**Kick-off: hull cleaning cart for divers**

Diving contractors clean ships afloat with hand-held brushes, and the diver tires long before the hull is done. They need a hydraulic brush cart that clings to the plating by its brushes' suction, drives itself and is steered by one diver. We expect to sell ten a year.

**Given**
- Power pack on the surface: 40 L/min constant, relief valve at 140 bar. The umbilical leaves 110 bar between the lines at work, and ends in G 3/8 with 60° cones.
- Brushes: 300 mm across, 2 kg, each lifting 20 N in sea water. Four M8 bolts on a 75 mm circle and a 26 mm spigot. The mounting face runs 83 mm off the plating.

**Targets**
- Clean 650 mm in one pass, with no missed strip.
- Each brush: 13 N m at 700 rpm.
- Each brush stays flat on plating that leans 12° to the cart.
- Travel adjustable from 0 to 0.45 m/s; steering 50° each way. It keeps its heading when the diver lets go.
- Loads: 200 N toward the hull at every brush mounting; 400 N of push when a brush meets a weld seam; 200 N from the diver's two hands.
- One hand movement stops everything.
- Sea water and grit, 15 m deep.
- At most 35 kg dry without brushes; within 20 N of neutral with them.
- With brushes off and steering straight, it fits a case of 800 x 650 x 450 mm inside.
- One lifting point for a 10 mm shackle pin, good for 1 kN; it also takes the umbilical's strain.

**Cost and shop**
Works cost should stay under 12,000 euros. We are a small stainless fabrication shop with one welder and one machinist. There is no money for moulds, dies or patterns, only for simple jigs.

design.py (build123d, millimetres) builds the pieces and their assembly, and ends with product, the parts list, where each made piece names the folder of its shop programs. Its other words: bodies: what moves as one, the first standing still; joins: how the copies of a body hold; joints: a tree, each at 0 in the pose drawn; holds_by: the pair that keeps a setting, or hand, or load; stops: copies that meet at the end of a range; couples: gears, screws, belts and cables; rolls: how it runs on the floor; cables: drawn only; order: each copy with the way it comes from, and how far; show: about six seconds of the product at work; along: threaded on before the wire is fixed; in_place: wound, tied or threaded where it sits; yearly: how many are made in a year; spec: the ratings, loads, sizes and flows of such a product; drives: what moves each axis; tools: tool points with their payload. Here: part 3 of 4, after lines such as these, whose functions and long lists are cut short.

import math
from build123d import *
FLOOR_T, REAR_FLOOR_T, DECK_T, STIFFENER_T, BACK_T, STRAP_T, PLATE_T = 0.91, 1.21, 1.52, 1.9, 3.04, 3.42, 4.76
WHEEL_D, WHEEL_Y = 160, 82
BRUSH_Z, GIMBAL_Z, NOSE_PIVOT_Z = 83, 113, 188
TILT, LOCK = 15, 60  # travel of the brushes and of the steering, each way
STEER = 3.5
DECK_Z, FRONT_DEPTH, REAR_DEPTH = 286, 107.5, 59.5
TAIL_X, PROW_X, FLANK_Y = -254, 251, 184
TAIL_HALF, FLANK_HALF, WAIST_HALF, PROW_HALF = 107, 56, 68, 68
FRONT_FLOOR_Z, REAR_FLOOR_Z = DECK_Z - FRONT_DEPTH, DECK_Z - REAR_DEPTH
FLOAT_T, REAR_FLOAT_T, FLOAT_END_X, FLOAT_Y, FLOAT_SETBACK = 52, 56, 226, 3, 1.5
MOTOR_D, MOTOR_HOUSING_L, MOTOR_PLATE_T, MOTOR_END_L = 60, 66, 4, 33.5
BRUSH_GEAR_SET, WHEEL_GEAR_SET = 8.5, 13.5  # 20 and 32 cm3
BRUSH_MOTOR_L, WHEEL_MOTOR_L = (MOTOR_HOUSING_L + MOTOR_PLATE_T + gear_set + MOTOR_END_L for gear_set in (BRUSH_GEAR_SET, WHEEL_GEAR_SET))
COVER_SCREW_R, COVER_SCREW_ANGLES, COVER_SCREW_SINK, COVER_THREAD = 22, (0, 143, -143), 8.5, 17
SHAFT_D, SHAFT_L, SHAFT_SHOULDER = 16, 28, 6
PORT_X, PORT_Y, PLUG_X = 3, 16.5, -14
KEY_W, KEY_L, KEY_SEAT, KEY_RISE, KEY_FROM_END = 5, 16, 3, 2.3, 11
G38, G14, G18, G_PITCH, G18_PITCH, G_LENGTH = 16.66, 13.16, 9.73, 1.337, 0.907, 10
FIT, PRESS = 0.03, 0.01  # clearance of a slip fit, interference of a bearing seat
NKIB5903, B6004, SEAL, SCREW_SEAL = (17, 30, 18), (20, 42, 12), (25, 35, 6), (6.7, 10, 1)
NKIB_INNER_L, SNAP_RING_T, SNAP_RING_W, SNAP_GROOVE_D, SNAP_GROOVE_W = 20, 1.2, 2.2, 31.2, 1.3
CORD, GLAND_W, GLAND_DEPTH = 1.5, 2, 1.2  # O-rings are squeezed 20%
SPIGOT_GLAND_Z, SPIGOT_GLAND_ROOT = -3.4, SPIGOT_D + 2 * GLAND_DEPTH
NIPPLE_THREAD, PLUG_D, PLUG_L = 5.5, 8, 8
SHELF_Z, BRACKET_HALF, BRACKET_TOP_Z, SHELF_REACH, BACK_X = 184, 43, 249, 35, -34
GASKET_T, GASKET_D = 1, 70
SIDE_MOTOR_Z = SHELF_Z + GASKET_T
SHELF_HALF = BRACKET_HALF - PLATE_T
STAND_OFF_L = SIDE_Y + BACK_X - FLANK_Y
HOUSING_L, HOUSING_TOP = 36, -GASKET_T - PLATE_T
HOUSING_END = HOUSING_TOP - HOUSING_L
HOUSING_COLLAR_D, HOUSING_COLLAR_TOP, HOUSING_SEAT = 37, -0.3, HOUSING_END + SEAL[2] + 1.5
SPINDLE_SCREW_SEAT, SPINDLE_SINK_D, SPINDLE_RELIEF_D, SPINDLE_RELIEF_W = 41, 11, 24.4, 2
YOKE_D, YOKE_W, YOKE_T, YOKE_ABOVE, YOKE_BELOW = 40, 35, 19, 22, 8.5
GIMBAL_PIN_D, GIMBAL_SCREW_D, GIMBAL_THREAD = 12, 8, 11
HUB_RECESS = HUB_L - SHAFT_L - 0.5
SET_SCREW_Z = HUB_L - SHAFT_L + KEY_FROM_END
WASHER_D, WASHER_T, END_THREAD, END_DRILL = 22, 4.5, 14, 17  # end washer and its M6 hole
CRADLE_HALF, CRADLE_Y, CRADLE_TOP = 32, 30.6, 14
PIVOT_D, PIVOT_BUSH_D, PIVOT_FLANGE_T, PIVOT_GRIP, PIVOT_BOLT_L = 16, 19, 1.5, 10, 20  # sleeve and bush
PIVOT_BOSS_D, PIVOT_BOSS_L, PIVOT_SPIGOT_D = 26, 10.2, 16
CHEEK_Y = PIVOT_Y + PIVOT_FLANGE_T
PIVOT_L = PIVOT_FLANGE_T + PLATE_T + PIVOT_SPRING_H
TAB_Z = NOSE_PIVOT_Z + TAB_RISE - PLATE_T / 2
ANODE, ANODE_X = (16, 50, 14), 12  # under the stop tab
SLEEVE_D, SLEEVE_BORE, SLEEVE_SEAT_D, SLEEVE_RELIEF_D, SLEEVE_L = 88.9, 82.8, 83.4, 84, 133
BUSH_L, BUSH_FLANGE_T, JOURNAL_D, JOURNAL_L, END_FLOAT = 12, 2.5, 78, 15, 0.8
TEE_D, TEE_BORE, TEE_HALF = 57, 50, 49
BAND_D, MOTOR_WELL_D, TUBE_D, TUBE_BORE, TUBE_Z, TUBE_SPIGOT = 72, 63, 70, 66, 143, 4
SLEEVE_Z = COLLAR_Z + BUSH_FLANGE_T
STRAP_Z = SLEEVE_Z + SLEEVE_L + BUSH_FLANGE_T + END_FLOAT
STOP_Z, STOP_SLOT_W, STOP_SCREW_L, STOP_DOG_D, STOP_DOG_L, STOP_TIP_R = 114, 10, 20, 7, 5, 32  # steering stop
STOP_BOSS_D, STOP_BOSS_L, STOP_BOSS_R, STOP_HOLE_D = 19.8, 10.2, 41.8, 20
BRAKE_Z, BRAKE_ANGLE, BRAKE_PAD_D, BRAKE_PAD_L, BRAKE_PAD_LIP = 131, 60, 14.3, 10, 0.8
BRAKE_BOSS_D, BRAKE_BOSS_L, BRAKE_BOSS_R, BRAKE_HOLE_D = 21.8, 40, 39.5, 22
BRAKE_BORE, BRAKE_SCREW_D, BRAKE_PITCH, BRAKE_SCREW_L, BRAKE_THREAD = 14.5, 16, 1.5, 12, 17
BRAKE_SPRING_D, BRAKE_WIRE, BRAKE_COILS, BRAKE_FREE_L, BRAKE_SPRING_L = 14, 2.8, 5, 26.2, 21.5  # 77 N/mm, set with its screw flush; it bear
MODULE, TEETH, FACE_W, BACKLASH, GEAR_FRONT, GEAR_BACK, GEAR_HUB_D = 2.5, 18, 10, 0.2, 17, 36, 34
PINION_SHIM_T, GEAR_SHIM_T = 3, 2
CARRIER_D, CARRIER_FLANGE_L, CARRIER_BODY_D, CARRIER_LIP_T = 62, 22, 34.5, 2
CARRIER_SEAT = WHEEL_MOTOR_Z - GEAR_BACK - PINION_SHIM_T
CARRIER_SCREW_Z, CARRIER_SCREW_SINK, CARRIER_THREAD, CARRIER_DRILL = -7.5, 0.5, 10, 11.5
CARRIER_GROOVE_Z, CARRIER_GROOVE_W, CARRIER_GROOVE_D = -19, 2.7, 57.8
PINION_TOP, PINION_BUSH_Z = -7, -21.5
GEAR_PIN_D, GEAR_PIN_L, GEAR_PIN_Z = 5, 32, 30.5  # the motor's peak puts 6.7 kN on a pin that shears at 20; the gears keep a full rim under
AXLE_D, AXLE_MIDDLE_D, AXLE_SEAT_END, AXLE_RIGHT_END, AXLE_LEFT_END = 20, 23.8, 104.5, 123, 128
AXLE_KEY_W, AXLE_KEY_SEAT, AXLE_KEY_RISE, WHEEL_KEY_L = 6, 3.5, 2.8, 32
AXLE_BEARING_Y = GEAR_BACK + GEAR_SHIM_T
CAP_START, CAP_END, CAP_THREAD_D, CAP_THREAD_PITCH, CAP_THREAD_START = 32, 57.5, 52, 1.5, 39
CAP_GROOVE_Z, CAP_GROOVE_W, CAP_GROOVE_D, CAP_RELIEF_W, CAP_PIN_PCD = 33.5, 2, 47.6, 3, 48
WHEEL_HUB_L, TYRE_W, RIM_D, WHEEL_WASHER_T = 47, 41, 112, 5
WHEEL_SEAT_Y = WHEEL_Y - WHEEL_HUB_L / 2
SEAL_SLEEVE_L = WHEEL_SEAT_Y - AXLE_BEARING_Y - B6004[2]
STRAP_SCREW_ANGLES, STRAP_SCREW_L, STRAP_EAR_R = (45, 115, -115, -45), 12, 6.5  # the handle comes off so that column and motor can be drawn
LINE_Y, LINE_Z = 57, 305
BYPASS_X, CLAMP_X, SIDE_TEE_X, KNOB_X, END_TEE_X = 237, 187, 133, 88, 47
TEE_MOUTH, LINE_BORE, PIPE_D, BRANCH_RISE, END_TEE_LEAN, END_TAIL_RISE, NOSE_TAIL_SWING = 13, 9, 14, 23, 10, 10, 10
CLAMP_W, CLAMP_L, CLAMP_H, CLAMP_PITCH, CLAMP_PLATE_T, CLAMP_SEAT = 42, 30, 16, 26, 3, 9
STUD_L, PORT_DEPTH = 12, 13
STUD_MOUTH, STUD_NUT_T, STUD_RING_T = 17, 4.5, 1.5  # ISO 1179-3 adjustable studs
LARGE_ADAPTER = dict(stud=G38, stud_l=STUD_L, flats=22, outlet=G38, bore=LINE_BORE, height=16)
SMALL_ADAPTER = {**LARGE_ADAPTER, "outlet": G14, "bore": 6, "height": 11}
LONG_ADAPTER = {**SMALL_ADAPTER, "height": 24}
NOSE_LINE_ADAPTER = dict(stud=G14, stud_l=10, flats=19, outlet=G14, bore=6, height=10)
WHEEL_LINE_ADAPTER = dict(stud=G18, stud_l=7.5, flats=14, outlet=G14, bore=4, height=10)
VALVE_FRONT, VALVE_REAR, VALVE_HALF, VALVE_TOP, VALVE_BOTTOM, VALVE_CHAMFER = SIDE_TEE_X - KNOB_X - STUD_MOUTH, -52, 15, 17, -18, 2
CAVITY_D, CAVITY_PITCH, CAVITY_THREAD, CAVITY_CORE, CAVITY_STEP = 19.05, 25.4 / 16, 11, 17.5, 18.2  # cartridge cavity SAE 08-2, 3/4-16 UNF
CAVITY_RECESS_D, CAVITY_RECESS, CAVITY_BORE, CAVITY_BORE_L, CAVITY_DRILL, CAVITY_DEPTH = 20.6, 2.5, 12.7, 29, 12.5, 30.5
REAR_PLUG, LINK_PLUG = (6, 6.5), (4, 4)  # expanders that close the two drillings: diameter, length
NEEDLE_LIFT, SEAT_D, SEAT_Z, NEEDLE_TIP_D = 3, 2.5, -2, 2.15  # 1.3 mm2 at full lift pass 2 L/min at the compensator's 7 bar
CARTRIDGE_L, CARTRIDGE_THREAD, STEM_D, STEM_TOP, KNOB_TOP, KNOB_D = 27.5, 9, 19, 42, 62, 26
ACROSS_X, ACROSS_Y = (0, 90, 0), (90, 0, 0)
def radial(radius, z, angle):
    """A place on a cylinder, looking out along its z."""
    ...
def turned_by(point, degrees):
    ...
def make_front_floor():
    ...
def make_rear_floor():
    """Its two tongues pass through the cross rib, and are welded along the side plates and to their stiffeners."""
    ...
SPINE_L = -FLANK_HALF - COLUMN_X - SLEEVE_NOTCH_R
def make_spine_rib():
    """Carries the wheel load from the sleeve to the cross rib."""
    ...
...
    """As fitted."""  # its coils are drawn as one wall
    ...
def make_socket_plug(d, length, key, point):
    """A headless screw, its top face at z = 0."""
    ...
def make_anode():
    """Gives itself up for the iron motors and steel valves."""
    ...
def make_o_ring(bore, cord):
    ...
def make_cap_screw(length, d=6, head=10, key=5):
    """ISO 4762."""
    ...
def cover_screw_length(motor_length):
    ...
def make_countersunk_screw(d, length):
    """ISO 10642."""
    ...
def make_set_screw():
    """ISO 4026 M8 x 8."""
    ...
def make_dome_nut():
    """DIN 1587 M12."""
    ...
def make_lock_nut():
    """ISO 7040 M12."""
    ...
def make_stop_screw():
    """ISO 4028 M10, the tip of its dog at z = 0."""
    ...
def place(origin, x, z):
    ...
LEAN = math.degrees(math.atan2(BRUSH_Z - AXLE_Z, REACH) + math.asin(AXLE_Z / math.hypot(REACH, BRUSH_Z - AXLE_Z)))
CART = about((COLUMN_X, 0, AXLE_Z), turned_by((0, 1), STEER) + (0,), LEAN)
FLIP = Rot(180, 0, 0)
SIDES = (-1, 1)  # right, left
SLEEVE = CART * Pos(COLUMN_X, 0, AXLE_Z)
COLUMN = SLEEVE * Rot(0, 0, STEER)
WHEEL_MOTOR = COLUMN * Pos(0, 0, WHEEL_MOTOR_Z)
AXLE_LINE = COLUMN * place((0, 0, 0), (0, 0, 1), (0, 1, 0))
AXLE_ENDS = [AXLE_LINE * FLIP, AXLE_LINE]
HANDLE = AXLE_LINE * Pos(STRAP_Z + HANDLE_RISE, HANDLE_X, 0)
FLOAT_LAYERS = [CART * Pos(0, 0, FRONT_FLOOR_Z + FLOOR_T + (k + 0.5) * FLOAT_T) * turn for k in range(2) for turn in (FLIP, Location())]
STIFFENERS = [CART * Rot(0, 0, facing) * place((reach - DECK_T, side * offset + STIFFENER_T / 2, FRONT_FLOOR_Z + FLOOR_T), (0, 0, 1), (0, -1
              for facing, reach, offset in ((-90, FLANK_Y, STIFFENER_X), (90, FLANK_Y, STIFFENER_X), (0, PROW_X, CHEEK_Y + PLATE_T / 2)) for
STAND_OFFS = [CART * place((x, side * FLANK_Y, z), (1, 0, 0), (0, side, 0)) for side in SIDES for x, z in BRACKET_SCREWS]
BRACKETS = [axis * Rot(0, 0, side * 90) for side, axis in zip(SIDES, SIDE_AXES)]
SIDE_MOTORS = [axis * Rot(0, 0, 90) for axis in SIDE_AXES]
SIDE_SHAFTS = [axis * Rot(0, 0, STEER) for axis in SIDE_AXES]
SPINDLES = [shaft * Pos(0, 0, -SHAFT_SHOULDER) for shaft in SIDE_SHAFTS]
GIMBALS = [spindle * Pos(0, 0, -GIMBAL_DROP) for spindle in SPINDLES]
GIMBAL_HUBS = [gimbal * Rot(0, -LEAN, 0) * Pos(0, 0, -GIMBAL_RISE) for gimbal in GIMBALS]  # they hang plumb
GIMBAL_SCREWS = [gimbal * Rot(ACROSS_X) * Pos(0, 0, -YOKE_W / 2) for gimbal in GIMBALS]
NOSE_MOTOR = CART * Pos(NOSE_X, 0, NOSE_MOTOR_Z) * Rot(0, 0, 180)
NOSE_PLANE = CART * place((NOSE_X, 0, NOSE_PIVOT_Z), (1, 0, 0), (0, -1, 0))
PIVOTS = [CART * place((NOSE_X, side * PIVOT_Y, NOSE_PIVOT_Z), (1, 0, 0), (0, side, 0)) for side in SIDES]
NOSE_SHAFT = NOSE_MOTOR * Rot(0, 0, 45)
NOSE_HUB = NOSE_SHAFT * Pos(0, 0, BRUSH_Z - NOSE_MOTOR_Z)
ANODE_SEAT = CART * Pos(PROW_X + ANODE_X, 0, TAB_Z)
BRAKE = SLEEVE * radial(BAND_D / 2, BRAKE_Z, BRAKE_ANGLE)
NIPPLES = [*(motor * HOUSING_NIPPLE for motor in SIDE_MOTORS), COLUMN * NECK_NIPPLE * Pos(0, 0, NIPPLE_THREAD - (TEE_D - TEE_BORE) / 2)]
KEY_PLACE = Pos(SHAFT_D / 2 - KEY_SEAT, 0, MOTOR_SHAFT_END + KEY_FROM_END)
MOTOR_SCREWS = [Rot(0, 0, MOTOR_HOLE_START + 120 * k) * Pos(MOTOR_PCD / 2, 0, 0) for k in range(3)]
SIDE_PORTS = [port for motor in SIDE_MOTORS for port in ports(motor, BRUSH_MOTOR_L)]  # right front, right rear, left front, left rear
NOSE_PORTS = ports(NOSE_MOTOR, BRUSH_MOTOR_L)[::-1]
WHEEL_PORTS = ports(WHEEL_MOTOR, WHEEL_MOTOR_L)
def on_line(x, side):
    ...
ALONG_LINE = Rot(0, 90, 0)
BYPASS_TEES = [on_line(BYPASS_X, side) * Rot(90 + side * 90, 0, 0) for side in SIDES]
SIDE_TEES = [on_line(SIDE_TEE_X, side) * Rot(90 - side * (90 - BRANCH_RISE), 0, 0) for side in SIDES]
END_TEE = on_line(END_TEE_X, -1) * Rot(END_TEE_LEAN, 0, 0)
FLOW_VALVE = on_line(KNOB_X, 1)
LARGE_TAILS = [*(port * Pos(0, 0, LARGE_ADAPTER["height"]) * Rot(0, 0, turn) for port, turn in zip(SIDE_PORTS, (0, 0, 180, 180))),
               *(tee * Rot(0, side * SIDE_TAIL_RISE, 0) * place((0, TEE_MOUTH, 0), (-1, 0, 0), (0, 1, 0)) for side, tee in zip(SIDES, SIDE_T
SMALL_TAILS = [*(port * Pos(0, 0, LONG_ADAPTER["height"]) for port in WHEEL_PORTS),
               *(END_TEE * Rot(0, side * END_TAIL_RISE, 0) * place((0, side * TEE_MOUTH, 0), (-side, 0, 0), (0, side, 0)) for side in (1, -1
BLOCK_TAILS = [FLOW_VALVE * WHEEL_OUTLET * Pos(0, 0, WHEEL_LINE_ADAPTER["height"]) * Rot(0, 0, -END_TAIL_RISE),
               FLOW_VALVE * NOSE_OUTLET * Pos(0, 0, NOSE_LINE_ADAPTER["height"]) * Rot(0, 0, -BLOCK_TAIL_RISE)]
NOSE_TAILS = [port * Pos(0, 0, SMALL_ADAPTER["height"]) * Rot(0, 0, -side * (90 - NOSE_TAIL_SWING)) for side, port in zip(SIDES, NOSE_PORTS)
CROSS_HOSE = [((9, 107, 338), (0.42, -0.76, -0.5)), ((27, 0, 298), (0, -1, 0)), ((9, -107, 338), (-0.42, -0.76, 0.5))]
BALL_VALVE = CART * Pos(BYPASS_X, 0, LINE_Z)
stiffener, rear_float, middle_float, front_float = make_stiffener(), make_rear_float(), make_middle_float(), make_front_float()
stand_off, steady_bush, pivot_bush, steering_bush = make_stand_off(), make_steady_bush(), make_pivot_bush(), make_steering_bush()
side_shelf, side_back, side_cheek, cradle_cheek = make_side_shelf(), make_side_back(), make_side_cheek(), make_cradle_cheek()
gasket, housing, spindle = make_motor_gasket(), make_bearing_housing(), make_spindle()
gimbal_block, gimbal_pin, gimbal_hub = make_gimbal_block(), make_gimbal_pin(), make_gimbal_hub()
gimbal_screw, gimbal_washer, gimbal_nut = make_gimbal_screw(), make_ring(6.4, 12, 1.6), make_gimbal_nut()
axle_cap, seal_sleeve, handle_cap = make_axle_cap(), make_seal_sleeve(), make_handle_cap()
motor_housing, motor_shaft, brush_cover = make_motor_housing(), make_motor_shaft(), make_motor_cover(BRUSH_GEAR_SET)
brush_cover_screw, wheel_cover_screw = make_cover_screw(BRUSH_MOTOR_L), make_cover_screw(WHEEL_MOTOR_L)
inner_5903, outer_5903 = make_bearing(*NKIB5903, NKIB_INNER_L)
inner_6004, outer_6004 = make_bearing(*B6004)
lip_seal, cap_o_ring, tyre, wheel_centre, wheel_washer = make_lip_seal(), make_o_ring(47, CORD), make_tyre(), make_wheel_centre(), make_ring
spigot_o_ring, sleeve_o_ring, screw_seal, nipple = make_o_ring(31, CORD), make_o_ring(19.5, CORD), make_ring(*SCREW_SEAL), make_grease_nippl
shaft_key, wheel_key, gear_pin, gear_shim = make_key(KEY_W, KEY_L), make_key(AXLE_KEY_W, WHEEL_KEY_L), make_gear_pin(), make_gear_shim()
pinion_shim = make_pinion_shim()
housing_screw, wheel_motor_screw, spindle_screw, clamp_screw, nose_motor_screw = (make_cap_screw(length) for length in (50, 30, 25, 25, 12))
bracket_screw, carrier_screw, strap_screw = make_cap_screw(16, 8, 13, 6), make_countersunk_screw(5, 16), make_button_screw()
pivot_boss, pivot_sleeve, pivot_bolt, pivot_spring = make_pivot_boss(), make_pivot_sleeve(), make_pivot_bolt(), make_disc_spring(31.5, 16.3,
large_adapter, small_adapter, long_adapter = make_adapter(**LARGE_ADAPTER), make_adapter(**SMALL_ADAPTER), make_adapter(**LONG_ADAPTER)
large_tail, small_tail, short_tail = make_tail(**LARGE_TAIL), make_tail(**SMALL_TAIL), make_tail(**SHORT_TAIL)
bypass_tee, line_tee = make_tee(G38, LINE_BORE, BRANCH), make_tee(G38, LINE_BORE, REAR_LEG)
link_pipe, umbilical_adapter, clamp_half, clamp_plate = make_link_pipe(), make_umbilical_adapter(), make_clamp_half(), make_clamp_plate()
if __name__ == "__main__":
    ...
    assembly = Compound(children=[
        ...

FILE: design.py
        CART * place((-FLANK_HALF - SPINE_L, REAR_FLOOR_T / 2, REAR_FLOOR_Z + REAR_FLOOR_T), (1, 0, 0), (0, -1, 0)) * make_spine_rib(),  # Spine rib-1
        CART * place((KEEL_X, FLOOR_T / 2, FRONT_FLOOR_Z + FLOOR_T), (1, 0, 0), (0, -1, 0)) * make_keel_rib(),  # Keel rib-1
        *[seat * stiffener for seat in STIFFENERS],  # Stiffener
        CART * Pos(0, 0, FRONT_FLOOR_Z) * make_front_floor(),  # Front floor-1
        CART * Pos(0, 0, REAR_FLOOR_Z) * make_rear_floor(),  # Rear floor-1
        *[CART * Pos(0, 0, REAR_FLOOR_Z + REAR_FLOOR_T + REAR_FLOAT_T / 2) * turn * rear_float for turn in (FLIP, Location())],  # Rear float
        *[seat * middle_float for seat in FLOAT_LAYERS],  # Middle float
        *[seat * front_float for seat in FLOAT_LAYERS],  # Front float
        CART * Pos(0, 0, FRONT_FLOOR_Z) * FLIP * make_belly_float(),  # Belly float-1
        CART * Pos(0, 0, REAR_FLOOR_Z) * FLIP * make_rear_belly_float(),  # Rear belly float-1

        *[seat * stand_off for seat in STAND_OFFS],  # Stand-off
        *[bracket * Pos(0, 0, HOUSING_TOP) * side_shelf for bracket in BRACKETS],  # Side shelf
        *[bracket * place((BACK_X, 0, HOUSING_TOP), (0, 1, 0), (1, 0, 0)) * side_back for bracket in BRACKETS],  # Side back
        *[bracket * place((0, y, HOUSING_TOP), (1, 0, 0), (0, -1, 0)) * side_cheek for bracket in BRACKETS for y in (-SHELF_HALF, BRACKET_HALF)],  # Side cheek
        *[seat * Pos(0, 0, STAND_OFF_L + BACK_T) * bracket_screw for seat in STAND_OFFS],  # Bracket screw, thread lock
        *[bracket * Pos(0, 0, -GASKET_T) * gasket for bracket in BRACKETS],  # Motor gasket
        SIDE_MOTORS[0] * motor_housing,  # Side motor housing-1
        SIDE_MOTORS[0] * brush_cover,  # Side motor cover-1
        *[SIDE_MOTORS[0] * seat * brush_cover_screw for seat in cover_screws(BRUSH_MOTOR_L - COVER_SCREW_SINK)],  # Side cover screw
        SIDE_SHAFTS[0] * motor_shaft,  # Side motor shaft-1
        SIDE_MOTORS[1] * motor_housing,  # Reverse motor housing-1
        SIDE_MOTORS[1] * brush_cover,  # Reverse motor cover-1
        *[SIDE_MOTORS[1] * seat * brush_cover_screw for seat in cover_screws(BRUSH_MOTOR_L - COVER_SCREW_SINK)],  # Reverse cover screw
        SIDE_SHAFTS[1] * motor_shaft,  # Reverse motor shaft-1
        *[shaft * KEY_PLACE * shaft_key for shaft in (*SIDE_SHAFTS, WHEEL_MOTOR)],  # Shaft key
        *[motor * housing for motor in SIDE_MOTORS],  # Bearing housing
        *[motor * Pos(0, 0, HOUSING_END) * screw * FLIP * housing_screw for motor in SIDE_MOTORS for screw in MOTOR_SCREWS],  # Housing screw
        *[motor * Pos(0, 0, z) * steady_bush for motor, z in zip((*SIDE_MOTORS, WHEEL_MOTOR), (HOUSING_SEAT, HOUSING_SEAT, PINION_BUSH_Z))],  # Steady bush
        *[motor * Pos(0, 0, SPIGOT_GLAND_Z + GLAND_W / 2) * spigot_o_ring for motor in (*SIDE_MOTORS, WHEEL_MOTOR)],  # Spigot O-ring
        *[motor * Pos(0, 0, HOUSING_END + SEAL[2]) * FLIP * lip_seal for motor in SIDE_MOTORS],  # Lip seal
        *[seat * nipple for seat in NIPPLES],  # Grease nipple
        *[seat * spindle for seat in SPINDLES],  # Spindle
        *[seat * Pos(0, 0, -SPINDLE_SCREW_SEAT) * FLIP * screw_seal for seat in SPINDLES],  # Screw seal
        *[seat * Pos(0, 0, -SPINDLE_SCREW_SEAT - SCREW_SEAL[2]) * FLIP * spindle_screw for seat in SPINDLES],  # Spindle screw, thread lock
        *[gimbal * gimbal_block for gimbal in GIMBALS],  # Gimbal block
        *[gimbal * Rot(ACROSS_Y) * gimbal_pin for gimbal in GIMBALS],  # Gimbal pin
        *[seat * gimbal_hub for seat in GIMBAL_HUBS],  # Gimbal hub
        *[seat * gimbal_screw for seat in GIMBAL_SCREWS],  # Gimbal screw
        *[seat * FLIP * gimbal_washer for seat in GIMBAL_SCREWS],  # Gimbal washer
        *[seat * FLIP * Pos(0, 0, 1.6) * gimbal_nut for seat in GIMBAL_SCREWS],  # Gimbal nut

        NOSE_PLANE * Pos(0, 0, CHEEK_Y) * make_nose_cheek(),  # Nose cheek-1
        NOSE_PLANE * Pos(0, 0, -CHEEK_Y - PLATE_T) * make_eye_cheek(),  # Eye cheek-1
        CART * Pos(PROW_X, 0, TAB_Z) * make_stop_tab(),  # Stop tab-1
        ANODE_SEAT * make_anode(),  # Anode-1
        ANODE_SEAT * Pos(0, 0, -ANODE[2]) * FLIP * make_cap_screw(20),  # Anode screw-1
        *[NOSE_PLANE * Pos(0, 0, z) * cradle_cheek for z in (CRADLE_Y, -CRADLE_Y - PLATE_T)],  # Cradle cheek
        *[pivot * pivot_boss for pivot in PIVOTS],  # Pivot boss
        NOSE_MOTOR * Pos(0, 0, -PLATE_T) * make_nose_shelf(),  # Nose shelf-1
        *[pivot * Pos(0, 0, PIVOT_FLANGE_T) * pivot_bush for pivot in PIVOTS],  # Pivot bush
        *[pivot * Pos(0, 0, PIVOT_FLANGE_T + PLATE_T) * pivot_spring for pivot in PIVOTS],  # Pivot spring
        *[pivot * Pos(0, 0, PIVOT_L) * FLIP * pivot_sleeve for pivot in PIVOTS],  # Pivot sleeve
        *[pivot * Pos(0, 0, PIVOT_GRIP) * pivot_bolt for pivot in PIVOTS],  # Pivot bolt, thread lock
        NOSE_MOTOR * motor_housing,  # Nose motor housing-1
        NOSE_MOTOR * brush_cover,  # Nose motor cover-1
        *[NOSE_MOTOR * seat * brush_cover_screw for seat in cover_screws(BRUSH_MOTOR_L - COVER_SCREW_SINK)],  # Nose cover screw
        NOSE_SHAFT * motor_shaft,  # Nose motor shaft-1
        NOSE_SHAFT * KEY_PLACE * shaft_key,  # Nose key-1
        *[NOSE_MOTOR * Pos(0, 0, -PLATE_T) * screw * FLIP * nose_motor_screw for screw in MOTOR_SCREWS],  # Nose motor screw, thread lock
        NOSE_HUB * make_brush_hub(),  # Brush hub-1
        NOSE_HUB * radial(SHAFT_D / 2 - KEY_SEAT + KEY_W + 8, SET_SCREW_Z, 0) * make_set_screw(),  # Set screw, thread lock-1
        NOSE_HUB * Pos(0, 0, HUB_RECESS) * make_end_washer(),  # End washer-1
        NOSE_HUB * Pos(0, 0, HUB_RECESS - WASHER_T) * FLIP * make_countersunk_screw(6, 16),  # End screw, thread lock-1

        SLEEVE * Pos(0, 0, SLEEVE_Z) * make_column_sleeve(),  # Column sleeve-1
        *[SLEEVE * seat * steering_bush for seat in (Pos(0, 0, SLEEVE_Z), Pos(0, 0, SLEEVE_Z + SLEEVE_L) * FLIP)],  # Steering bush
        SLEEVE * radial(STOP_BOSS_R, STOP_Z, 0) * make_stop_boss(),  # Stop boss-1
        SLEEVE * radial(STOP_TIP_R, STOP_Z, 0) * make_stop_screw(),  # Stop screw-1
        SLEEVE * radial(BRAKE_BOSS_R, BRAKE_Z, BRAKE_ANGLE) * make_brake_boss(),  # Brake boss-1
        BRAKE * make_brake_pad(),  # Brake pad-1
        BRAKE * Pos(0, 0, BRAKE_PAD_L) * make_brake_spring(),  # Brake spring-1
        BRAKE * Pos(0, 0, BRAKE_PAD_L + BRAKE_SPRING_L + BRAKE_SCREW_L) * make_socket_plug(BRAKE_SCREW_D, BRAKE_SCREW_L, 8, 12),  # Brake screw-1
        COLUMN * make_column_foot(),  # Column foot-1
        COLUMN * Pos(0, 0, TUBE_Z) * make_turning_tube(),  # Turning tube-1
        AXLE_LINE * make_axle_tube(),  # Axle tube-1
        AXLE_LINE * radial(TEE_D / 2, 0, 180) * make_socket_plug(PLUG_D, PLUG_L, 4, 6.5),  # Drain plug-1
        COLUMN * Pos(0, 0, STRAP_Z) * make_handle_strap(),  # Handle strap-1
        *[COLUMN * Pos(x, y, STRAP_Z + STRAP_T) * strap_screw for x, y in STRAP_SCREWS],  # Strap screw, thread lock
        HANDLE * make_handle_bar(),  # Handle bar-1
        *[HANDLE * turn * Pos(0, 0, BAR_HALF) * handle_cap for turn in (FLIP, Location())],  # Handle cap
        WHEEL_MOTOR * motor_housing,  # Wheel motor housing-1
        WHEEL_MOTOR * make_motor_cover(WHEEL_GEAR_SET),  # Wheel motor cover-1
        *[WHEEL_MOTOR * seat * wheel_cover_screw for seat in cover_screws(WHEEL_MOTOR_L - COVER_SCREW_SINK)],  # Wheel cover screw
        WHEEL_MOTOR * motor_shaft,  # Wheel motor shaft-1
        WHEEL_MOTOR * make_pinion_carrier(),  # Pinion carrier-1
        WHEEL_MOTOR * Pos(0, 0, CARRIER_GROOVE_Z + CARRIER_GROOVE_W / 2) * make_o_ring(57, 2),  # Carrier O-ring-1
        *[WHEEL_MOTOR * Pos(0, 0, -CARRIER_FLANGE_L) * screw * FLIP * screw_seal for screw in MOTOR_SCREWS],  # Screw seal
        *[WHEEL_MOTOR * Pos(0, 0, -CARRIER_FLANGE_L - SCREW_SEAL[2]) * screw * FLIP * wheel_motor_screw for screw in MOTOR_SCREWS],  # Wheel motor screw
        *[WHEEL_MOTOR * radial(JOURNAL_D / 2 - CARRIER_SCREW_SINK, CARRIER_SCREW_Z, angle) * carrier_screw for angle in CARRIER_SCREW_ANGLES],  # Carrier screw
        WHEEL_MOTOR * Pos(0, 0, PINION_TOP) * make_pinion_shaft(),  # Pinion shaft-1
        WHEEL_MOTOR * Pos(0, 0, -CARRIER_SEAT) * inner_5903,  # Pinion bearing inner-1
        WHEEL_MOTOR * Pos(0, 0, -CARRIER_SEAT) * outer_5903,  # Pinion bearing outer-1
        WHEEL_MOTOR * Pos(0, 0, SNAP_GROOVE_Z) * make_snap_ring(),  # Snap ring-1
        *[COLUMN * Pos(0, 0, GEAR_BACK + k * (PINION_SHIM_T + NKIB_INNER_L)) * pinion_shim for k in range(2)],  # Pinion shim
        COLUMN * make_bevel_gear(NKIB5903[0] + FIT),  # Bevel pinion-1
        AXLE_LINE * make_bevel_gear(AXLE_D + FIT),  # Bevel gear-1
        AXLE_LINE * make_axle(),  # Axle-1
        *[shaft * radial(-GEAR_PIN_L / 2, GEAR_PIN_Z, 0) * gear_pin for shaft in (COLUMN, AXLE_LINE)],  # Gear pin
        *[end * Pos(0, 0, GEAR_BACK) * gear_shim for end in AXLE_ENDS],  # Gear shim
        *[end * Pos(0, 0, AXLE_BEARING_Y) * inner_6004 for end in AXLE_ENDS],  # Axle bearing inner
        *[end * Pos(0, 0, AXLE_BEARING_Y) * outer_6004 for end in AXLE_ENDS],  # Axle bearing outer
        *[end * Pos(0, 0, AXLE_BEARING_Y + B6004[2]) * seal_sleeve for end in AXLE_ENDS],  # Seal sleeve
        *[end * Pos(0, 0, WHEEL_SEAT_Y - SEAL_SLEEVE_L / 2) * sleeve_o_ring for end in AXLE_ENDS],  # Sleeve O-ring
        *[end * axle_cap for end in AXLE_ENDS],  # Axle cap
        *[end * Pos(0, 0, CAP_GROOVE_Z + CAP_GROOVE_W / 2) * cap_o_ring for end in AXLE_ENDS],  # Cap O-ring

        *[end * Pos(0, 0, CAP_END - SEAL[2]) * lip_seal for end in AXLE_ENDS],  # Lip seal
        *[end * Pos(AXLE_D / 2 - AXLE_KEY_SEAT, 0, WHEEL_Y) * wheel_key for end in AXLE_ENDS],  # Wheel key
        *[end * Pos(0, 0, WHEEL_Y) * wheel_centre for end in AXLE_ENDS],  # Wheel centre
        *[end * Pos(0, 0, WHEEL_Y) * tyre for end in AXLE_ENDS],  # Tyre
        *[end * Pos(0, 0, WHEEL_Y + WHEEL_HUB_L / 2) * wheel_washer for end in AXLE_ENDS],  # Wheel washer
        AXLE_ENDS[0] * Pos(0, 0, WHEEL_Y + WHEEL_HUB_L / 2 + WHEEL_WASHER_T) * make_dome_nut(),  # Dome nut, thread lock-1
        AXLE_ENDS[1] * Pos(0, 0, WHEEL_Y + WHEEL_HUB_L / 2 + WHEEL_WASHER_T) * make_lock_nut(),  # Lock nut-1

        *[CART * Pos(CLAMP_X, side * LINE_Y, DECK_Z) * clamp_plate for side in SIDES],  # Clamp plate
        *[on_line(CLAMP_X, side) * turn * clamp_half for turn in (FLIP, Location()) for side in SIDES],  # Clamp half
        *[on_line(CLAMP_X, side) * Pos(0, end * CLAMP_PITCH / 2, CLAMP_SEAT) * clamp_screw for side in SIDES for end in SIDES],  # Clamp screw, thread lock
        *[on_line(BYPASS_X + TEE_MOUTH, side) * ALONG_LINE * umbilical_adapter for side in SIDES],  # Umbilical adapter
        *[tee * bypass_tee for tee in BYPASS_TEES],  # Bypass tee
        *[tee * line_tee for tee in SIDE_TEES],  # Line tee
        END_TEE * Rot(0, 0, -90) * make_tee(G14, 7, BRANCH),  # End tee-1
        *[on_line(SIDE_TEE_X + TEE_MOUTH, side) * ALONG_LINE * link_pipe for side in SIDES],  # Link pipe
        on_line(END_TEE_X + STUD_MOUTH, -1) * ALONG_LINE * make_return_socket(),  # Return socket-1
        BALL_VALVE * make_ball_valve_body(),  # Bypass valve body-1
        BALL_VALVE * make_ball_valve_lever(),  # Bypass valve lever-1
        FLOW_VALVE * make_valve_block(),  # Valve block-1
        FLOW_VALVE * REAR_PLUG_SEAT * make_expander(*REAR_PLUG),  # Rear expander-1
        FLOW_VALVE * LINK_PLUG_SEAT * make_expander(*LINK_PLUG),  # Link expander-1
        FLOW_VALVE * make_flow_valve_body(),  # Flow valve body-1
        FLOW_VALVE * make_flow_valve_knob(),  # Flow valve knob-1
        FLOW_VALVE * make_knob_cap(),  # Flow valve cap-1
        *[port * large_adapter for port in SIDE_PORTS],  # Large adapter
        *[port * small_adapter for port in NOSE_PORTS],  # Small adapter
        *[port * long_adapter for port in WHEEL_PORTS],  # Long adapter
        FLOW_VALVE * NOSE_OUTLET * make_adapter(**NOSE_LINE_ADAPTER),  # Nose line adapter-1
        FLOW_VALVE * WHEEL_OUTLET * make_adapter(**WHEEL_LINE_ADAPTER),  # Wheel line adapter-1
        *[seat * large_tail for seat in LARGE_TAILS],  # Large hose tail
        *[seat * small_tail for seat in SMALL_TAILS],  # Small hose tail
        *[seat * short_tail for seat in NOSE_TAILS],  # Nose hose tail
        *[seat * short_tail for seat in BLOCK_TAILS],  # Block hose tail
        CART * Location(Plane(CROSS_HOSE[0][0], z_dir=CROSS_HOSE[0][1])) * make_cable_tie(),  # Cable tie-1
    ])


# ---------------------------------------------------------------- the product

def spot(frame, x=0, y=0, z=0):
    return [round(v, 3) for v in (frame * Pos(x, y, z)).position]


def way(frame, x, y, z):
    return [round(v, 6) for v in ((frame * Pos(x, y, z)).position - frame.position).normalized()]


def copies(name, *numbers):
    return [f"{name}-{n}" for n in numbers]


def thread(male, d, pitch, start, end):
    return {"male": male, "d": d, "pitch": pitch, "from": list(start), "to": list(end)}


def made(name, material="stainless steel 316", finish="stainless steel", **words):
    return {name: {"folder": name.lower().replace(" ", "_").replace("-", "_"), "material": material, "finish": finish, **words}}


def bought(name, what, grams=None, finish="stainless steel", material="stainless steel 316", **words):
    return {name: {"bought": what, "finish": finish, "material": material, **({"grams": grams} if grams else {}), **words}}


def motor_unit(name, size, top, cover_finish, timing="standard"):
    """Bought complete; it weighs 1.9 to 2 kg. Its cover screws are coated with black zinc flake."""
    what = f"orbital hydraulic motor {size} cm3, {timing} rotation, 140 bar, end ports G3/8, check valves and high-pressure shaft seal for use in series, dust seal, marine paint"
    mounting = [thread(False, 6, 1, spot(seat), spot(seat, z=12)) for seat in MOTOR_SCREWS]
    mounting += [thread(False, 8, 1.25, spot(seat), spot(seat, z=-COVER_THREAD)) for seat in cover_screws(MOTOR_HOUSING_L)]
    ends = [thread(False, G38, G_PITCH, (PORT_X, y, top), (PORT_X, y, top - 14)) for y in (-PORT_Y, PORT_Y)]
    return {**bought(f"{name} motor housing", what, 950, "#2c2b30 paint", "cast iron", threads=mounting),
            **bought(f"{name} motor cover", what, round(15 * (top - MOTOR_HOUSING_L)), cover_finish, "cast iron", threads=ends),
            **bought(f"{name} cover screw", f"ISO4762 M8x{cover_screw_length(top)}", None, "#2a2a2c paint", "bolt steel 23MnB4"),
            **bought(f"{name} motor shaft", what, 220, "steel", "case-hardening steel 16MnCr5", threads=[end_thread(MOTOR_SHAFT_END)])}


def end_thread(z):
    return thread(False, 6, 1, (0, 0, z), (0, 0, z + END_THREAD))


def pipe_thread(male, d, direction, start, length=G_LENGTH):
    return thread(male, d, G18_PITCH if d == G18 else G_PITCH, Vector(*direction) * start, Vector(*direction) * (start + length))


def tee_threads(run, stud):
    return [pipe_thread(True, d, leg, STUD_MOUTH, STUD_L) if leg == stud else pipe_thread(True, d, leg, TEE_MOUTH - 2, G_LENGTH + 2) for leg, d in tee_legs(run)]


def adapter_threads(adapter):
    return [pipe_thread(True, adapter["stud"], DOWN, 0, adapter["stud_l"]), pipe_thread(True, adapter["outlet"], UP, adapter["height"] - 3, G_LENGTH + 3)]


def block_threads():
    ports = [thread(False, port[0], pitch, spot(seat), spot(seat, z=-port[2])) for seat, port, pitch in BLOCK_PORTS]
    return [*ports, cartridge_thread(False, CAVITY_THREAD)]


def cartridge_thread(male, depth):
    return thread(male, CAVITY_D, CAVITY_PITCH, (0, 0, VALVE_TOP - CAVITY_RECESS), (0, 0, VALVE_TOP - depth))


def socket_threads(direction, start, length, depth=PORT_DEPTH):
    return [pipe_thread(False, G38, direction, start, depth), pipe_thread(False, G38, direction, start + length - depth, depth)]


def bearing_unit(name, number):
    return {f"{name} bearing {ring}": {"bought": f"BEARING {number}"} for ring in ("inner", "outer")}


def put(names, frame=None, direction=None, travel=60):
    step = {"put": [names] if isinstance(names, str) else names}
    return step if frame is None else {**step, "from": way(frame, *direction), "travel": travel}


def put_by(names, frame, *moves):
    """By several straight moves, given from its place outward."""
    return {**put(names), "path": [[round(a - b, 4) for a, b in zip(spot(frame, *move), spot(frame))] for move in moves]}


def group(name, *steps):
    return {"group": name, "steps": list(steps)}


UP, DOWN, AHEAD, ASTERN = (0, 0, 1), (0, 0, -1), (1, 0, 0), (-1, 0, 0)
HANDS, SIDE_UNITS, CHEEKS = ("right", "left"), ("Side", "Reverse"), ["Nose cheek-1", "Eye cheek-1"]


def rings(name, n):
    return [f"{name} bearing inner-{n}", f"{name} bearing outer-{n}"]


def motor_steps(name):
    return [put([f"{name} motor {part}-1" for part in ("housing", "cover", "shaft")]), put(copies(f"{name} cover screw", 1, 2, 3), CART, UP, 80)]


def side_head_steps(n):
    bracket, motor, gimbal, hand = BRACKETS[n - 1], SIDE_MOTORS[n - 1], GIMBALS[n - 1], HANDS[n - 1]
    return [
        group(f"{hand} bracket", put(f"Side back-{n}"), put(f"Side shelf-{n}", bracket, AHEAD), put(copies("Side cheek", 2 * n - 1, 2 * n), bracket, UP, 80)),
        put(f"@{hand} bracket", bracket, AHEAD), put(copies("Bracket screw, thread lock", *range(4 * n - 3, 4 * n + 1)), bracket, AHEAD),
        group(f"{hand} motor", *motor_steps(SIDE_UNITS[n - 1]), put(f"Shaft key-{n}", gimbal, AHEAD)),
        group(f"{hand} housing", put(f"Bearing housing-{n}"), put(f"Steady bush-{n}", motor, UP), put(f"Spigot O-ring-{n}", motor, UP, 20), put(f"Lip seal-{n}", motor, DOWN),
              put(f"Grease nipple-{n}", NIPPLES[n - 1], UP)),
        put(f"Motor gasket-{n}", bracket, AHEAD, 80), put(f"@{hand} motor", motor, UP, 110), put(f"@{hand} housing", motor, DOWN),
        put(copies("Housing screw", 3 * n - 2, 3 * n - 1, 3 * n), motor, DOWN),
        *(put(f"{name}-{n}", motor, DOWN) for name in ("Spindle", "Screw seal", "Spindle screw, thread lock")),
        group(f"{hand} gimbal", put(f"Gimbal hub-{n}"), put(f"Gimbal block-{n}", gimbal, UP), put(f"Gimbal pin-{n}", gimbal, (0, 1, 0))),
        put(f"@{hand} gimbal", gimbal, DOWN, 30), put(f"Gimbal screw-{n}", gimbal, AHEAD), put(f"Gimbal washer-{n}", gimbal, ASTERN, 20), put(f"Gimbal nut-{n}", gimbal, ASTERN, 20)]


def line_steps(n, hand, side):
    """One line, from its bypass tee back; what lies behind the link pipe is built aside."""
    return [put(f"Bypass tee-{n}", CART, (0, side, 0)), put(f"Umbilical adapter-{n}", CART, AHEAD), put(f"Link pipe-{n}", CART, ASTERN), put(f"@{hand} line", CART, ASTERN)]


def hose_end(body, seat, tail, leaving):
    """The hose's seat in a ferrule, and its mouth."""
    points = [[body, spot(seat, tail["reach"] + depth, 0, tail["drop"]), way(seat, 1 if leaving else -1, 0, 0)] for depth in (5, tail["length"] + 2)]
    return points if leaving else points[::-1]


def hose(finish, start, end, *over):
    """From one (body, seat, tail) to another, over (point, heading) on the frame."""
    between = [["frame", spot(CART, *point), way(CART, *heading)] for point, heading in over]
    return {"d": start[2]["hose"], "finish": finish, "through": [*hose_end(*start, True), *between, *hose_end(*end, False)]}


def s_bend(side, x, y, z):
    """A steering hose's slack: out to an apex and back, in four quarter turns."""
    return [((x + 47, side * (y - 45), z - 6), (-0.1, side, 0.15)), ((x, side * y, z), (-1, 0, 0.15)), ((x - 47, side * (y - 45), (z + 361) / 2), (-0.1, -side, 0.15))]


YELLOW_HOSE, BLACK_HOSE = "#d2c32a rubber", "#39383b rubber"
BALL_VALVE_NAME = "high-pressure ball valve G3/8, 350 bar, with lever and stop pin"
FLOW_VALVE_NAME = "pressure-compensated flow control cartridge SAE 08-2, 0 to 2 L/min in three turns, with shut-off, 240 bar, side inlet, captive O-rings, brass knob"
PINION_BEARING_NAME = "needle roller and angular contact ball bearing NKIB 5903, 17 x 30 x 18/20"
VALVE_STEEL, BRONZE = "free-cutting steel 11SMnPb30", "phosphor bronze"
WHEEL_NAME = "solid rubber wheel 160 x 40, keyed steel hub 20"
CLAMP_NAME = "DIN 3015-1 pipe clamp, size 2, 14 mm"
SQUARE = round(LEAN, 2)  # the pitch at which a side flange is square to its spindle
NEEDLE_THREAD = ((0, 0, 18 + NEEDLE_LIFT), (0, 0, STEM_TOP))

product = {
    "name": "Hydraulic hull cleaning brush cart, underwater",
    "yearly": 10,
    "pieces": {
        **made("Deck"), **made("Cross rib"), **made("Spine rib"), **made("Keel rib"), **made("Stiffener"), **made("Front floor"), **made("Rear floor"),
        **made("Rear float", "foam", "#aefcec plastic"), **made("Middle float", "foam", "#aefcec plastic"), **made("Front float", "foam", "#aefcec plastic"),
        **made("Belly float", "foam", "#aefcec plastic"), **made("Rear belly float", "foam", "#aefcec plastic"),
        **made("Stand-off", threads=[thread(False, 8, 1.25, (0, 0, -DECK_T), (0, 0, STAND_OFF_L))]),
        **made("Side shelf"), **made("Side back"), **made("Side cheek"), **made("Motor gasket", "phenolic laminate", "#a8452c plastic"),
        **made("Bearing housing"), **made("Steady bush", BRONZE, "bronze"), **made("Spindle"),
        **made("Gimbal block", BRONZE, "bronze"), **made("Gimbal pin", BRONZE, "bronze"), **made("Gimbal hub"), **made("Brush hub"), **made("End washer"),
        **made("Nose cheek"), **made("Eye cheek"), **made("Stop tab"), **made("Cradle cheek"), **made("Nose shelf"),
        **made("Pivot boss", threads=[thread(False, 10, 1.5, (0, 0, 0), (0, 0, -PIVOT_BOSS_L))]), **made("Pivot sleeve"), **made("Pivot bush", "acetal (POM)", "black plastic"),
        **made("Column sleeve"), **made("Stop boss", threads=[thread(False, 10, 1.5, (0, 0, 0), (0, 0, STOP_BOSS_L))]),
        **made("Brake boss", threads=[thread(False, BRAKE_SCREW_D, BRAKE_PITCH, (0, 0, BRAKE_BOSS_L), (0, 0, BRAKE_BOSS_L - BRAKE_THREAD))]),
        **made("Brake pad", "phenolic laminate", "#a8452c plastic"),
        **made("Steering bush", "acetal (POM)", "#d9dbda plastic"), **made("Column foot"), **made("Turning tube"),
        **made("Axle tube", threads=[thread(False, CAP_THREAD_D, CAP_THREAD_PITCH, (0, 0, end * TEE_HALF), (0, 0, end * (CAP_THREAD_START + 1))) for end in SIDES]),
        **made("Axle cap", threads=[thread(True, CAP_THREAD_D, CAP_THREAD_PITCH, (0, 0, CAP_THREAD_START), (0, 0, TEE_HALF - CAP_RELIEF_W))]),
        **made("Handle strap"), **made("Handle bar"), **made("Valve block", "aluminium 6061-T6", "#6b5d4e anodised aluminium", threads=block_threads()),
        **made("Pinion carrier"), **made("Pinion shaft", "alloy steel 42CrMo4", "blackened steel"), **made("Pinion shim"), **made("Axle"), **made("Gear shim"), **made("Seal sleeve"),

        **motor_unit("Side", 20, BRUSH_MOTOR_L, "steel"), **motor_unit("Reverse", 20, BRUSH_MOTOR_L, "steel", "reverse"), **motor_unit("Nose", 20, BRUSH_MOTOR_L, "#2c2b30 paint"),
        **motor_unit("Wheel", 32, WHEEL_MOTOR_L, "steel"),
        **bought("Bevel pinion", "mitre gear module 2.5, 18 teeth, case-hardened, plain bore 17, soft hub with pin hole 5", 130, "steel", "case-hardening steel 16MnCr5"),
        **bought("Bevel gear", "mitre gear module 2.5, 18 teeth, case-hardened, plain bore 20, soft hub with pin hole 5", 120, "steel", "case-hardening steel 16MnCr5"),
        # The steel hub is drawn as part of the nylon centre
        **bought("Wheel centre", WHEEL_NAME, 250, "#262428 plastic", "PA6-GF30"), **bought("Tyre", WHEEL_NAME, 430, "black rubber", "rubber"),
        # At the motor's peak the pinion's bearing takes 4.7 kN of its static 14.6, and 0.8 kN of thrust
        **bought("Pinion bearing inner", PINION_BEARING_NAME, 19, "steel", "bearing steel 100Cr6"), **bought("Pinion bearing outer", PINION_BEARING_NAME, 32, "steel", "bearing steel 100Cr6"),
        **bought("Snap ring", f"flat snap ring for a bore of {NKIB5903[1]}, {SNAP_RING_T} thick", None, "blackened steel", "spring steel", flexible=True), **bearing_unit("Axle", 6004),
        **bought("Handle cap", "ribbed plug for tube 26.9 x 2", None, "#e4e9ec plastic", "LDPE"),
        **bought("Lip seal", "pressure shaft seal 25 x 35 x 6, 10 bar, NBR, with dust lip and stainless spring", 5, "black rubber", "rubber NBR"),
        **bought("Cap O-ring", "ORING 47x1.5", None, "black rubber", "rubber NBR"), **bought("Carrier O-ring", "ORING 57x2", None, "black rubber", "rubber NBR"),
        **bought("Spigot O-ring", "ORING 31x1.5", None, "black rubber", "rubber NBR"), **bought("Sleeve O-ring", "ORING 19.5x1.5", None, "black rubber", "rubber NBR"),
        # The bonded seal has an NBR lip inside its steel ring; only the ring is drawn
        **bought("Screw seal", "bonded seal M6, 6.7 x 10 x 1, A4 and NBR"),
        # Housings and gear case are kept full of marine grease; after a dive it is pumped through until it comes out clean
        **bought("Grease nipple", "grease nipple DIN 71412 A M6 x 1, A4", threads=[thread(True, 6, 1, (0, 0, 0), (0, 0, -NIPPLE_THREAD))]),
        **bought("Drain plug", "taper plug DIN 906 M8 x 1, A4, with sealant", threads=[thread(True, PLUG_D, 1, (0, 0, 0), (0, 0, -PLUG_L))]),
        **bought("Anode", "zinc anode, block 16 x 50 x 14, for an M6 screw", None, "zinc", "zinc"), **bought("Anode screw", "ISO4762 M6x20"),
        **bought("Shaft key", "parallel key DIN 6885 A 5 x 5 x 16, supplied with the motor", None, "steel", "steel C45"),
        **bought("Nose key", "parallel key DIN 6885 A 5 x 5 x 16, A4"), **bought("Wheel key", "parallel key DIN 6885 A 6 x 6 x 32, A4"),
        **bought("Gear pin", "coiled spring pin ISO 8748 5 x 32, heavy duty", None, "steel", "spring steel"),
        **bought("Housing screw", "ISO4762 M6x50"), **bought("Wheel motor screw", "ISO4762 M6x30"), **bought("Clamp screw, thread lock", "ISO4762 M6x25"),
        **bought("Nose motor screw, thread lock", "ISO4762 M6x12"), **bought("Spindle screw, thread lock", "ISO4762 M6x25"), **bought("Bracket screw, thread lock", "ISO4762 M8x16"),
        **bought("End screw, thread lock", "ISO10642 M6x16"), **bought("Carrier screw", "ISO10642 M5x16"), **bought("Set screw, thread lock", "ISO4026 M8x8"),
        **bought("Strap screw, thread lock", f"ISO7380 M5x{STRAP_SCREW_L}"), **bought("Pivot bolt, thread lock", f"ISO4017 M10x{PIVOT_BOLT_L}"),
        **bought("Gimbal screw", f"shoulder screw ISO 7379 8 x {YOKE_W}, M6, A4", threads=[thread(True, 6, 1, (0, 0, 0), (0, 0, -GIMBAL_THREAD))]),
        **bought("Gimbal washer", "ISO7089 M6"), **bought("Gimbal nut", "ISO7040 M6"),
        **bought("Brake screw", "set screw DIN 913 M16 x 1.5 x 12, A4, with locking patch", threads=[thread(True, BRAKE_SCREW_D, BRAKE_PITCH, (0, 0, 0), (0, 0, 2 - BRAKE_SCREW_L))]),
        **bought("Brake spring", f"compression spring, wire {BRAKE_WIRE}, outside {BRAKE_SPRING_D}, {BRAKE_COILS} active coils, free length {BRAKE_FREE_L}, ends closed and ground, stainless", 12),
        **bought("Pivot spring", "disc spring DIN 2093 B 31.5 x 16.3 x 1.25, free height 2.15, stainless"),
        **bought("Wheel washer", "heavy washer DIN 6340 M12, A4"), **bought("Dome nut, thread lock", "DIN1587 M12"), **bought("Lock nut", "ISO7040 M12"),
        **bought("Stop screw", "set screw with dog point ISO 4028 M10 x 20, A4, thread lock", threads=[thread(True, 10, 1.5, (0, 0, STOP_DOG_L), (0, 0, STOP_SCREW_L))]),

        **bought("Clamp plate", "DIN 3015-1 weld plate, size 2, A4", threads=[thread(False, 6, 1, (0, y, 0), (0, y, CLAMP_PLATE_T + 6.5)) for y in (-CLAMP_PITCH / 2, CLAMP_PITCH / 2)]),
        **bought("Clamp half", CLAMP_NAME, 12, "#3f8aa6 plastic", "PP"),
        **bought("Umbilical adapter", "hydraulic adapter, G3/8 swivel nut x G3/8 male, 60 degree cones", threads=[pipe_thread(False, G38, UP, 0)]),
        **bought("Bypass tee", "adjustable branch tee G3/8, stud with lock nut and O-ring", threads=tee_threads(G38, BRANCH)),
        **bought("Line tee", "adjustable run tee G3/8, stud with lock nut and O-ring", threads=tee_threads(G38, REAR_LEG)),
        **bought("End tee", "adjustable branch tee G1/4 x G1/4 x G3/8, stud with lock nut and O-ring", threads=tee_threads(G14, BRANCH)),
        **bought("Link pipe", "hydraulic link pipe 14 mm with two G3/8 swivel nuts", threads=socket_threads(UP, 0, LINK_L, G_LENGTH)),
        **bought("Return socket", "hydraulic extension socket G3/8", threads=socket_threads(UP, 0, SOCKET_L)),
        **bought("Bypass valve body", BALL_VALVE_NAME, 400, "blackened steel", VALVE_STEEL, threads=socket_threads((0, 1, 0), -BALL_VALVE_HALF, 2 * BALL_VALVE_HALF)),
        **bought("Bypass valve lever", BALL_VALVE_NAME, 90, "chrome", VALVE_STEEL),
        **bought("Flow valve body", FLOW_VALVE_NAME, 75, "#6b5d4e paint", VALVE_STEEL, threads=[cartridge_thread(True, CARTRIDGE_THREAD), thread(False, 10, 1, *NEEDLE_THREAD)]),
        **bought("Flow valve knob", FLOW_VALVE_NAME, 80, "brass", "brass CW617N", threads=[thread(True, 10, 1, (0, 0, 18 + NEEDLE_LIFT / 2), (0, 0, STEM_TOP + 4))]),
        **bought("Flow valve cap", FLOW_VALVE_NAME, 2, "#35a5e0 plastic", "PP"),
        **bought("Rear expander", f"ball expander sealing plug {REAR_PLUG[0]} mm, 450 bar, stainless"), **bought("Link expander", f"ball expander sealing plug {LINK_PLUG[0]} mm, 450 bar, stainless"),
        **bought("Large adapter", "hydraulic adapter G3/8 x G3/8 with captive seal", threads=adapter_threads(LARGE_ADAPTER)),
        **bought("Small adapter", "hydraulic adapter G3/8 x G1/4 with captive seal", threads=adapter_threads(SMALL_ADAPTER)),
        **bought("Long adapter", "hydraulic adapter G3/8 x G1/4, extended, with captive seal", threads=adapter_threads(LONG_ADAPTER)),
        **bought("Nose line adapter", "hydraulic adapter G1/4 x G1/4 with captive seal", threads=adapter_threads(NOSE_LINE_ADAPTER)),
        **bought("Wheel line adapter", "hydraulic adapter G1/8 x G1/4 with captive seal", threads=adapter_threads(WHEEL_LINE_ADAPTER)),
        **bought("Large hose tail", "crimped 90 degree hose end, swivel nut G3/8", threads=[pipe_thread(False, G38, UP, 0)]),
        **bought("Small hose tail", "crimped 90 degree hose end, swivel nut G1/4", threads=[pipe_thread(False, G14, UP, 0)]),
        **bought("Nose hose tail", "crimped 90 degree hose end, short drop, swivel nut G1/4", threads=[pipe_thread(False, G14, UP, 0)]),
        **bought("Block hose tail", "crimped 90 degree hose end, short drop, swivel nut G1/4", threads=[pipe_thread(False, G14, UP, 0)]),
        **bought("Cable tie", "cable tie 4.8 wide", None, "black plastic", "PA6"),
    },
    "bodies": {
        "frame": ["Deck-1"],
        "column": ["Column foot-1", "Turning tube-1", "Axle tube-1", "Drain plug-1", "Grease nipple-3", "Handle strap-1", *copies("Strap screw, thread lock", 1, 2, 3, 4), "Handle bar-1",
                   *copies("Handle cap", 1, 2), "Wheel motor housing-1", "Wheel motor cover-1", *copies("Wheel cover screw", 1, 2, 3),
                   "Pinion carrier-1", "Carrier O-ring-1", *copies("Wheel motor screw", 1, 2, 3), *copies("Carrier screw", 1, 2, 3), "Steady bush-3", "Spigot O-ring-3", *copies("Screw seal", 3, 4, 5),
                   "Pinion bearing outer-1", "Snap ring-1", *copies("Axle bearing outer", 1, 2), *copies("Axle cap", 1, 2), *copies("Cap O-ring", 1, 2), *copies("Lip seal", 3, 4),
                   *copies("Long adapter", 1, 2), *copies("Small hose tail", 1, 2)],
        "pinion": ["Pinion shaft-1", "Wheel motor shaft-1", "Shaft key-3", "Pinion bearing inner-1", *copies("Pinion shim", 1, 2), "Bevel pinion-1", "Gear pin-1"],
        "wheels": ["Axle-1", "Bevel gear-1", "Gear pin-2", "Dome nut, thread lock-1", "Lock nut-1",
                   *(f"{name}-{n}" for n in (1, 2) for name in ("Gear shim", "Axle bearing inner", "Seal sleeve", "Sleeve O-ring", "Wheel key", "Wheel centre", "Tyre", "Wheel washer"))],
        **{f"{hand} spindle": [*(f"{name}-{n}" for name in ("Spindle", "Shaft key", "Screw seal", "Spindle screw, thread lock", "Gimbal screw", "Gimbal washer", "Gimbal nut")), f"{unit} motor shaft-1"]
           for n, (hand, unit) in enumerate(zip(HANDS, SIDE_UNITS), 1)},
        **{f"{hand} block": [f"Gimbal block-{n}", f"Gimbal pin-{n}"] for n, hand in enumerate(HANDS, 1)},
        **{f"{hand} hub": [f"Gimbal hub-{n}"] for n, hand in enumerate(HANDS, 1)},
        "nose head": ["Nose shelf-1", "Nose motor housing-1", "Nose motor cover-1", *copies("Nose motor screw, thread lock", 1, 2, 3), *copies("Nose cover screw", 1, 2, 3),
                      *(f"{name}-{n}" for n in (1, 2) for name in ("Cradle cheek", "Pivot boss", "Pivot sleeve", "Pivot bolt, thread lock", "Pivot spring", "Small adapter", "Nose hose tail"))],
        "nose brush": ["Nose motor shaft-1", "Nose key-1", "Brush hub-1", "Set screw, thread lock-1", "End washer-1", "End screw, thread lock-1"],
        "lever": ["Bypass valve lever-1"],
        "knob": ["Flow valve knob-1", "Flow valve cap-1"],
    },
    # All welds are TIG, with 316L wire; the free sheet edges are dressed with them. The floats are bonded with epoxy.
    # In cold water a steering bush shrinks by more than its press, and only its trapped flange holds it
    "joins": [
        *([name, "Deck-1", "weld"] for name in ("Cross rib-1", "Front floor-1", "Rear floor-1", "Column sleeve-1", "Stop tab-1", *CHEEKS, *copies("Stand-off", *range(1, 9)), *copies("Clamp plate", 1, 2))),
        *(["Spine rib-1", name, "weld"] for name in ("Deck-1", "Cross rib-1", "Rear floor-1", "Column sleeve-1")),
        *(["Keel rib-1", name, "weld"] for name in ("Deck-1", "Cross rib-1", "Front floor-1")),
        *([rib, name, "weld"] for rib in copies("Stiffener", *range(1, 7)) for name in ("Deck-1", "Front floor-1")),
        *(["Rear floor-1", rib, "weld"] for rib in copies("Stiffener", 1, 4)),
        ["Front floor-1", "Cross rib-1", "weld"], ["Rear floor-1", "Cross rib-1", "weld"], ["Rear floor-1", "Column sleeve-1", "weld"], ["Stop boss-1", "Column sleeve-1", "weld"],
        ["Brake boss-1", "Column sleeve-1", "weld"], ["Belly float-1", "Front floor-1", "glue"], ["Rear belly float-1", "Rear floor-1", "glue"], ["Belly float-1", "Rear belly float-1", "glue"],
        *(join for name in ("Middle float", "Front float") for n in (1, 2) for join in ([f"{name}-{n}", "Front floor-1", "glue"], [f"{name}-{n + 2}", f"{name}-{n}", "glue"])),
        *(join for n in (1, 2) for join in (
            [f"Rear float-{n}", "Rear floor-1", "glue"], [f"Steering bush-{n}", "Column sleeve-1", "press"],
            [f"Side shelf-{n}", f"Side back-{n}", "weld"], [f"Lip seal-{n}", f"Bearing housing-{n}", "press"], [f"Steady bush-{n}", f"Bearing housing-{n}", "press"],
            [f"Cradle cheek-{n}", "Nose shelf-1", "weld"], [f"Pivot boss-{n}", f"Cradle cheek-{n}", "weld"], ["Stop tab-1", CHEEKS[n - 1], "weld"], [f"Pivot bush-{n}", CHEEKS[n - 1], "press"],
            [f"Handle cap-{n}", "Handle bar-1", "press"], [f"Lip seal-{n + 2}", f"Axle cap-{n}", "press"],
            [f"Axle bearing inner-{n}", "Axle-1", "press"],
            [f"Clamp half-{n + 2}", f"Link pipe-{n}", "clamp"])),
        *([f"Side cheek-{k}", f"{name}-{n}", "weld"] for k, n in enumerate((1, 1, 2, 2), 1) for name in ("Side shelf", "Side back")),
        ["Axle tube-1", "Column foot-1", "weld"], ["Turning tube-1", "Column foot-1", "weld"], ["Handle bar-1", "Handle strap-1", "weld"],
        ["Steady bush-3", "Pinion carrier-1", "press"], ["Pinion bearing inner-1", "Pinion shaft-1", "press"],
        ["Gear pin-1", "Pinion shaft-1", "press"], ["Gear pin-1", "Bevel pinion-1", "press"], ["Gear pin-2", "Axle-1", "press"], ["Gear pin-2", "Bevel gear-1", "press"],
        ["Flow valve cap-1", "Flow valve knob-1", "press"], ["Rear expander-1", "Valve block-1", "press"], ["Link expander-1", "Valve block-1", "press"],
    ],
    "joints": [
        {"name": "steering", "type": "hinge", "on": "frame", "moves": "column", "at": spot(COLUMN, z=STOP_Z), "axis": way(COLUMN, *UP), "range": [-LOCK - STEER, LOCK - STEER],
         "holds_by": ["Brake pad-1", "Column foot-1"]},
        {"name": "wheels", "type": "hinge", "on": "column", "moves": "wheels", "at": spot(AXLE_LINE), "axis": way(AXLE_LINE, *UP)},
        {"name": "wheel motor", "type": "hinge", "on": "column", "moves": "pinion", "at": spot(WHEEL_MOTOR), "axis": way(COLUMN, *UP)},
        # The hull sets the gimbals, through the brushes' bristles
        *(joint for hand, gimbal in zip(HANDS, GIMBALS) for joint in (
            {"name": f"{hand} brush", "type": "hinge", "on": "frame", "moves": f"{hand} spindle", "at": spot(gimbal, z=SIDE_MOTOR_Z - GIMBAL_Z), "axis": way(gimbal, *UP)},
            {"name": f"{hand} tilt", "type": "hinge", "on": f"{hand} spindle", "moves": f"{hand} block", "at": spot(gimbal), "axis": way(gimbal, *AHEAD), "range": [-TILT, TILT], "holds_by": "load"},
            {"name": f"{hand} pitch", "type": "hinge", "on": f"{hand} block", "moves": f"{hand} hub", "at": spot(gimbal), "axis": way(gimbal, 0, 1, 0), "range": [SQUARE - TILT, SQUARE + TILT],
             "holds_by": "load"})),
        {"name": "nose tilt", "type": "hinge", "on": "frame", "moves": "nose head", "at": spot(NOSE_PLANE), "axis": way(CART, 0, 1, 0), "range": [-TILT, TILT], "holds_by": ["Pivot bush-1", "Pivot boss-1"]},
        {"name": "nose brush", "type": "hinge", "on": "nose head", "moves": "nose brush", "at": spot(NOSE_MOTOR), "axis": way(NOSE_MOTOR, *UP)},
        {"name": "bypass", "type": "hinge", "on": "frame", "moves": "lever", "at": spot(BALL_VALVE), "axis": way(CART, *UP), "range": [0, 90], "holds_by": ["Bypass valve lever-1", "Bypass valve body-1"]},
        {"name": "flow", "type": "screw", "on": "frame", "moves": "knob", "at": spot(FLOW_VALVE), "axis": way(CART, *UP), "pitch": 1, "range": [-180 * NEEDLE_LIFT, 180 * NEEDLE_LIFT]},
    ],
    "stops": [
        *({"joint": "steering", "at": end * LOCK - STEER, "between": ["Column foot-1", "Stop screw-1"]} for end in SIDES),
        *({"joint": f"{hand} tilt", "at": end * TILT, "between": [f"Gimbal block-{n}", f"Spindle-{n}"]} for n, hand in enumerate(HANDS, 1) for end in SIDES),
        *({"joint": f"{hand} pitch", "at": SQUARE + end * TILT, "between": [f"Gimbal hub-{n}", f"Gimbal block-{n}"]} for n, hand in enumerate(HANDS, 1) for end in SIDES),
        *({"joint": "nose tilt", "at": end * TILT, "between": ["Cradle cheek-1", "Stop tab-1"]} for end in SIDES),
        *({"joint": "bypass", "at": at, "between": ["Bypass valve lever-1", "Bypass valve body-1"]} for at in (0, 90)),
    ],
    "couples": [{"follows": "wheel motor", "drive": "wheels", "ratio": -1, "between": ["Bevel pinion-1", "Bevel gear-1"]}],
    # Torque is displacement x pressure drop / 2 pi x 0.87. The relief valve leaves the side motors 70 bar each; the nose motor is rated at 100 bar, the wheel motor at 73, and both peak at 130.
    # The drive of the wheels turns the pinion; its joint is listed as following them
    "drives": [
        {"joint": "wheels", "by": ["Wheel motor housing-1", "Wheel motor shaft-1"], "rated": 32, "peak": 57, "speed": 375},
        *({"joint": f"{hand} brush", "by": [f"{unit} motor housing-1", f"{unit} motor shaft-1"], "rated": 19, "peak": 35, "speed": 4800} for hand, unit in zip(HANDS, SIDE_UNITS)),
        {"joint": "nose brush", "by": ["Nose motor housing-1", "Nose motor shaft-1"], "rated": 27, "peak": 35, "speed": 6000},
    ],
    "tools": [{"on": name, "at": spot(hub), "payload_kg": 2} for name, hub in zip((*copies("Gimbal hub", 1, 2), "Brush hub-1"), (*GIMBAL_HUBS, NOSE_HUB))],
    # Without brushes the rim of the nose flange slides on the floor.
    "rolls": {"along": [*turned_by((1, 0), STEER), 0], "wheels": [["wheels", "Tyre-1", "Tyre-2"]], "driven_by": "wheels"},
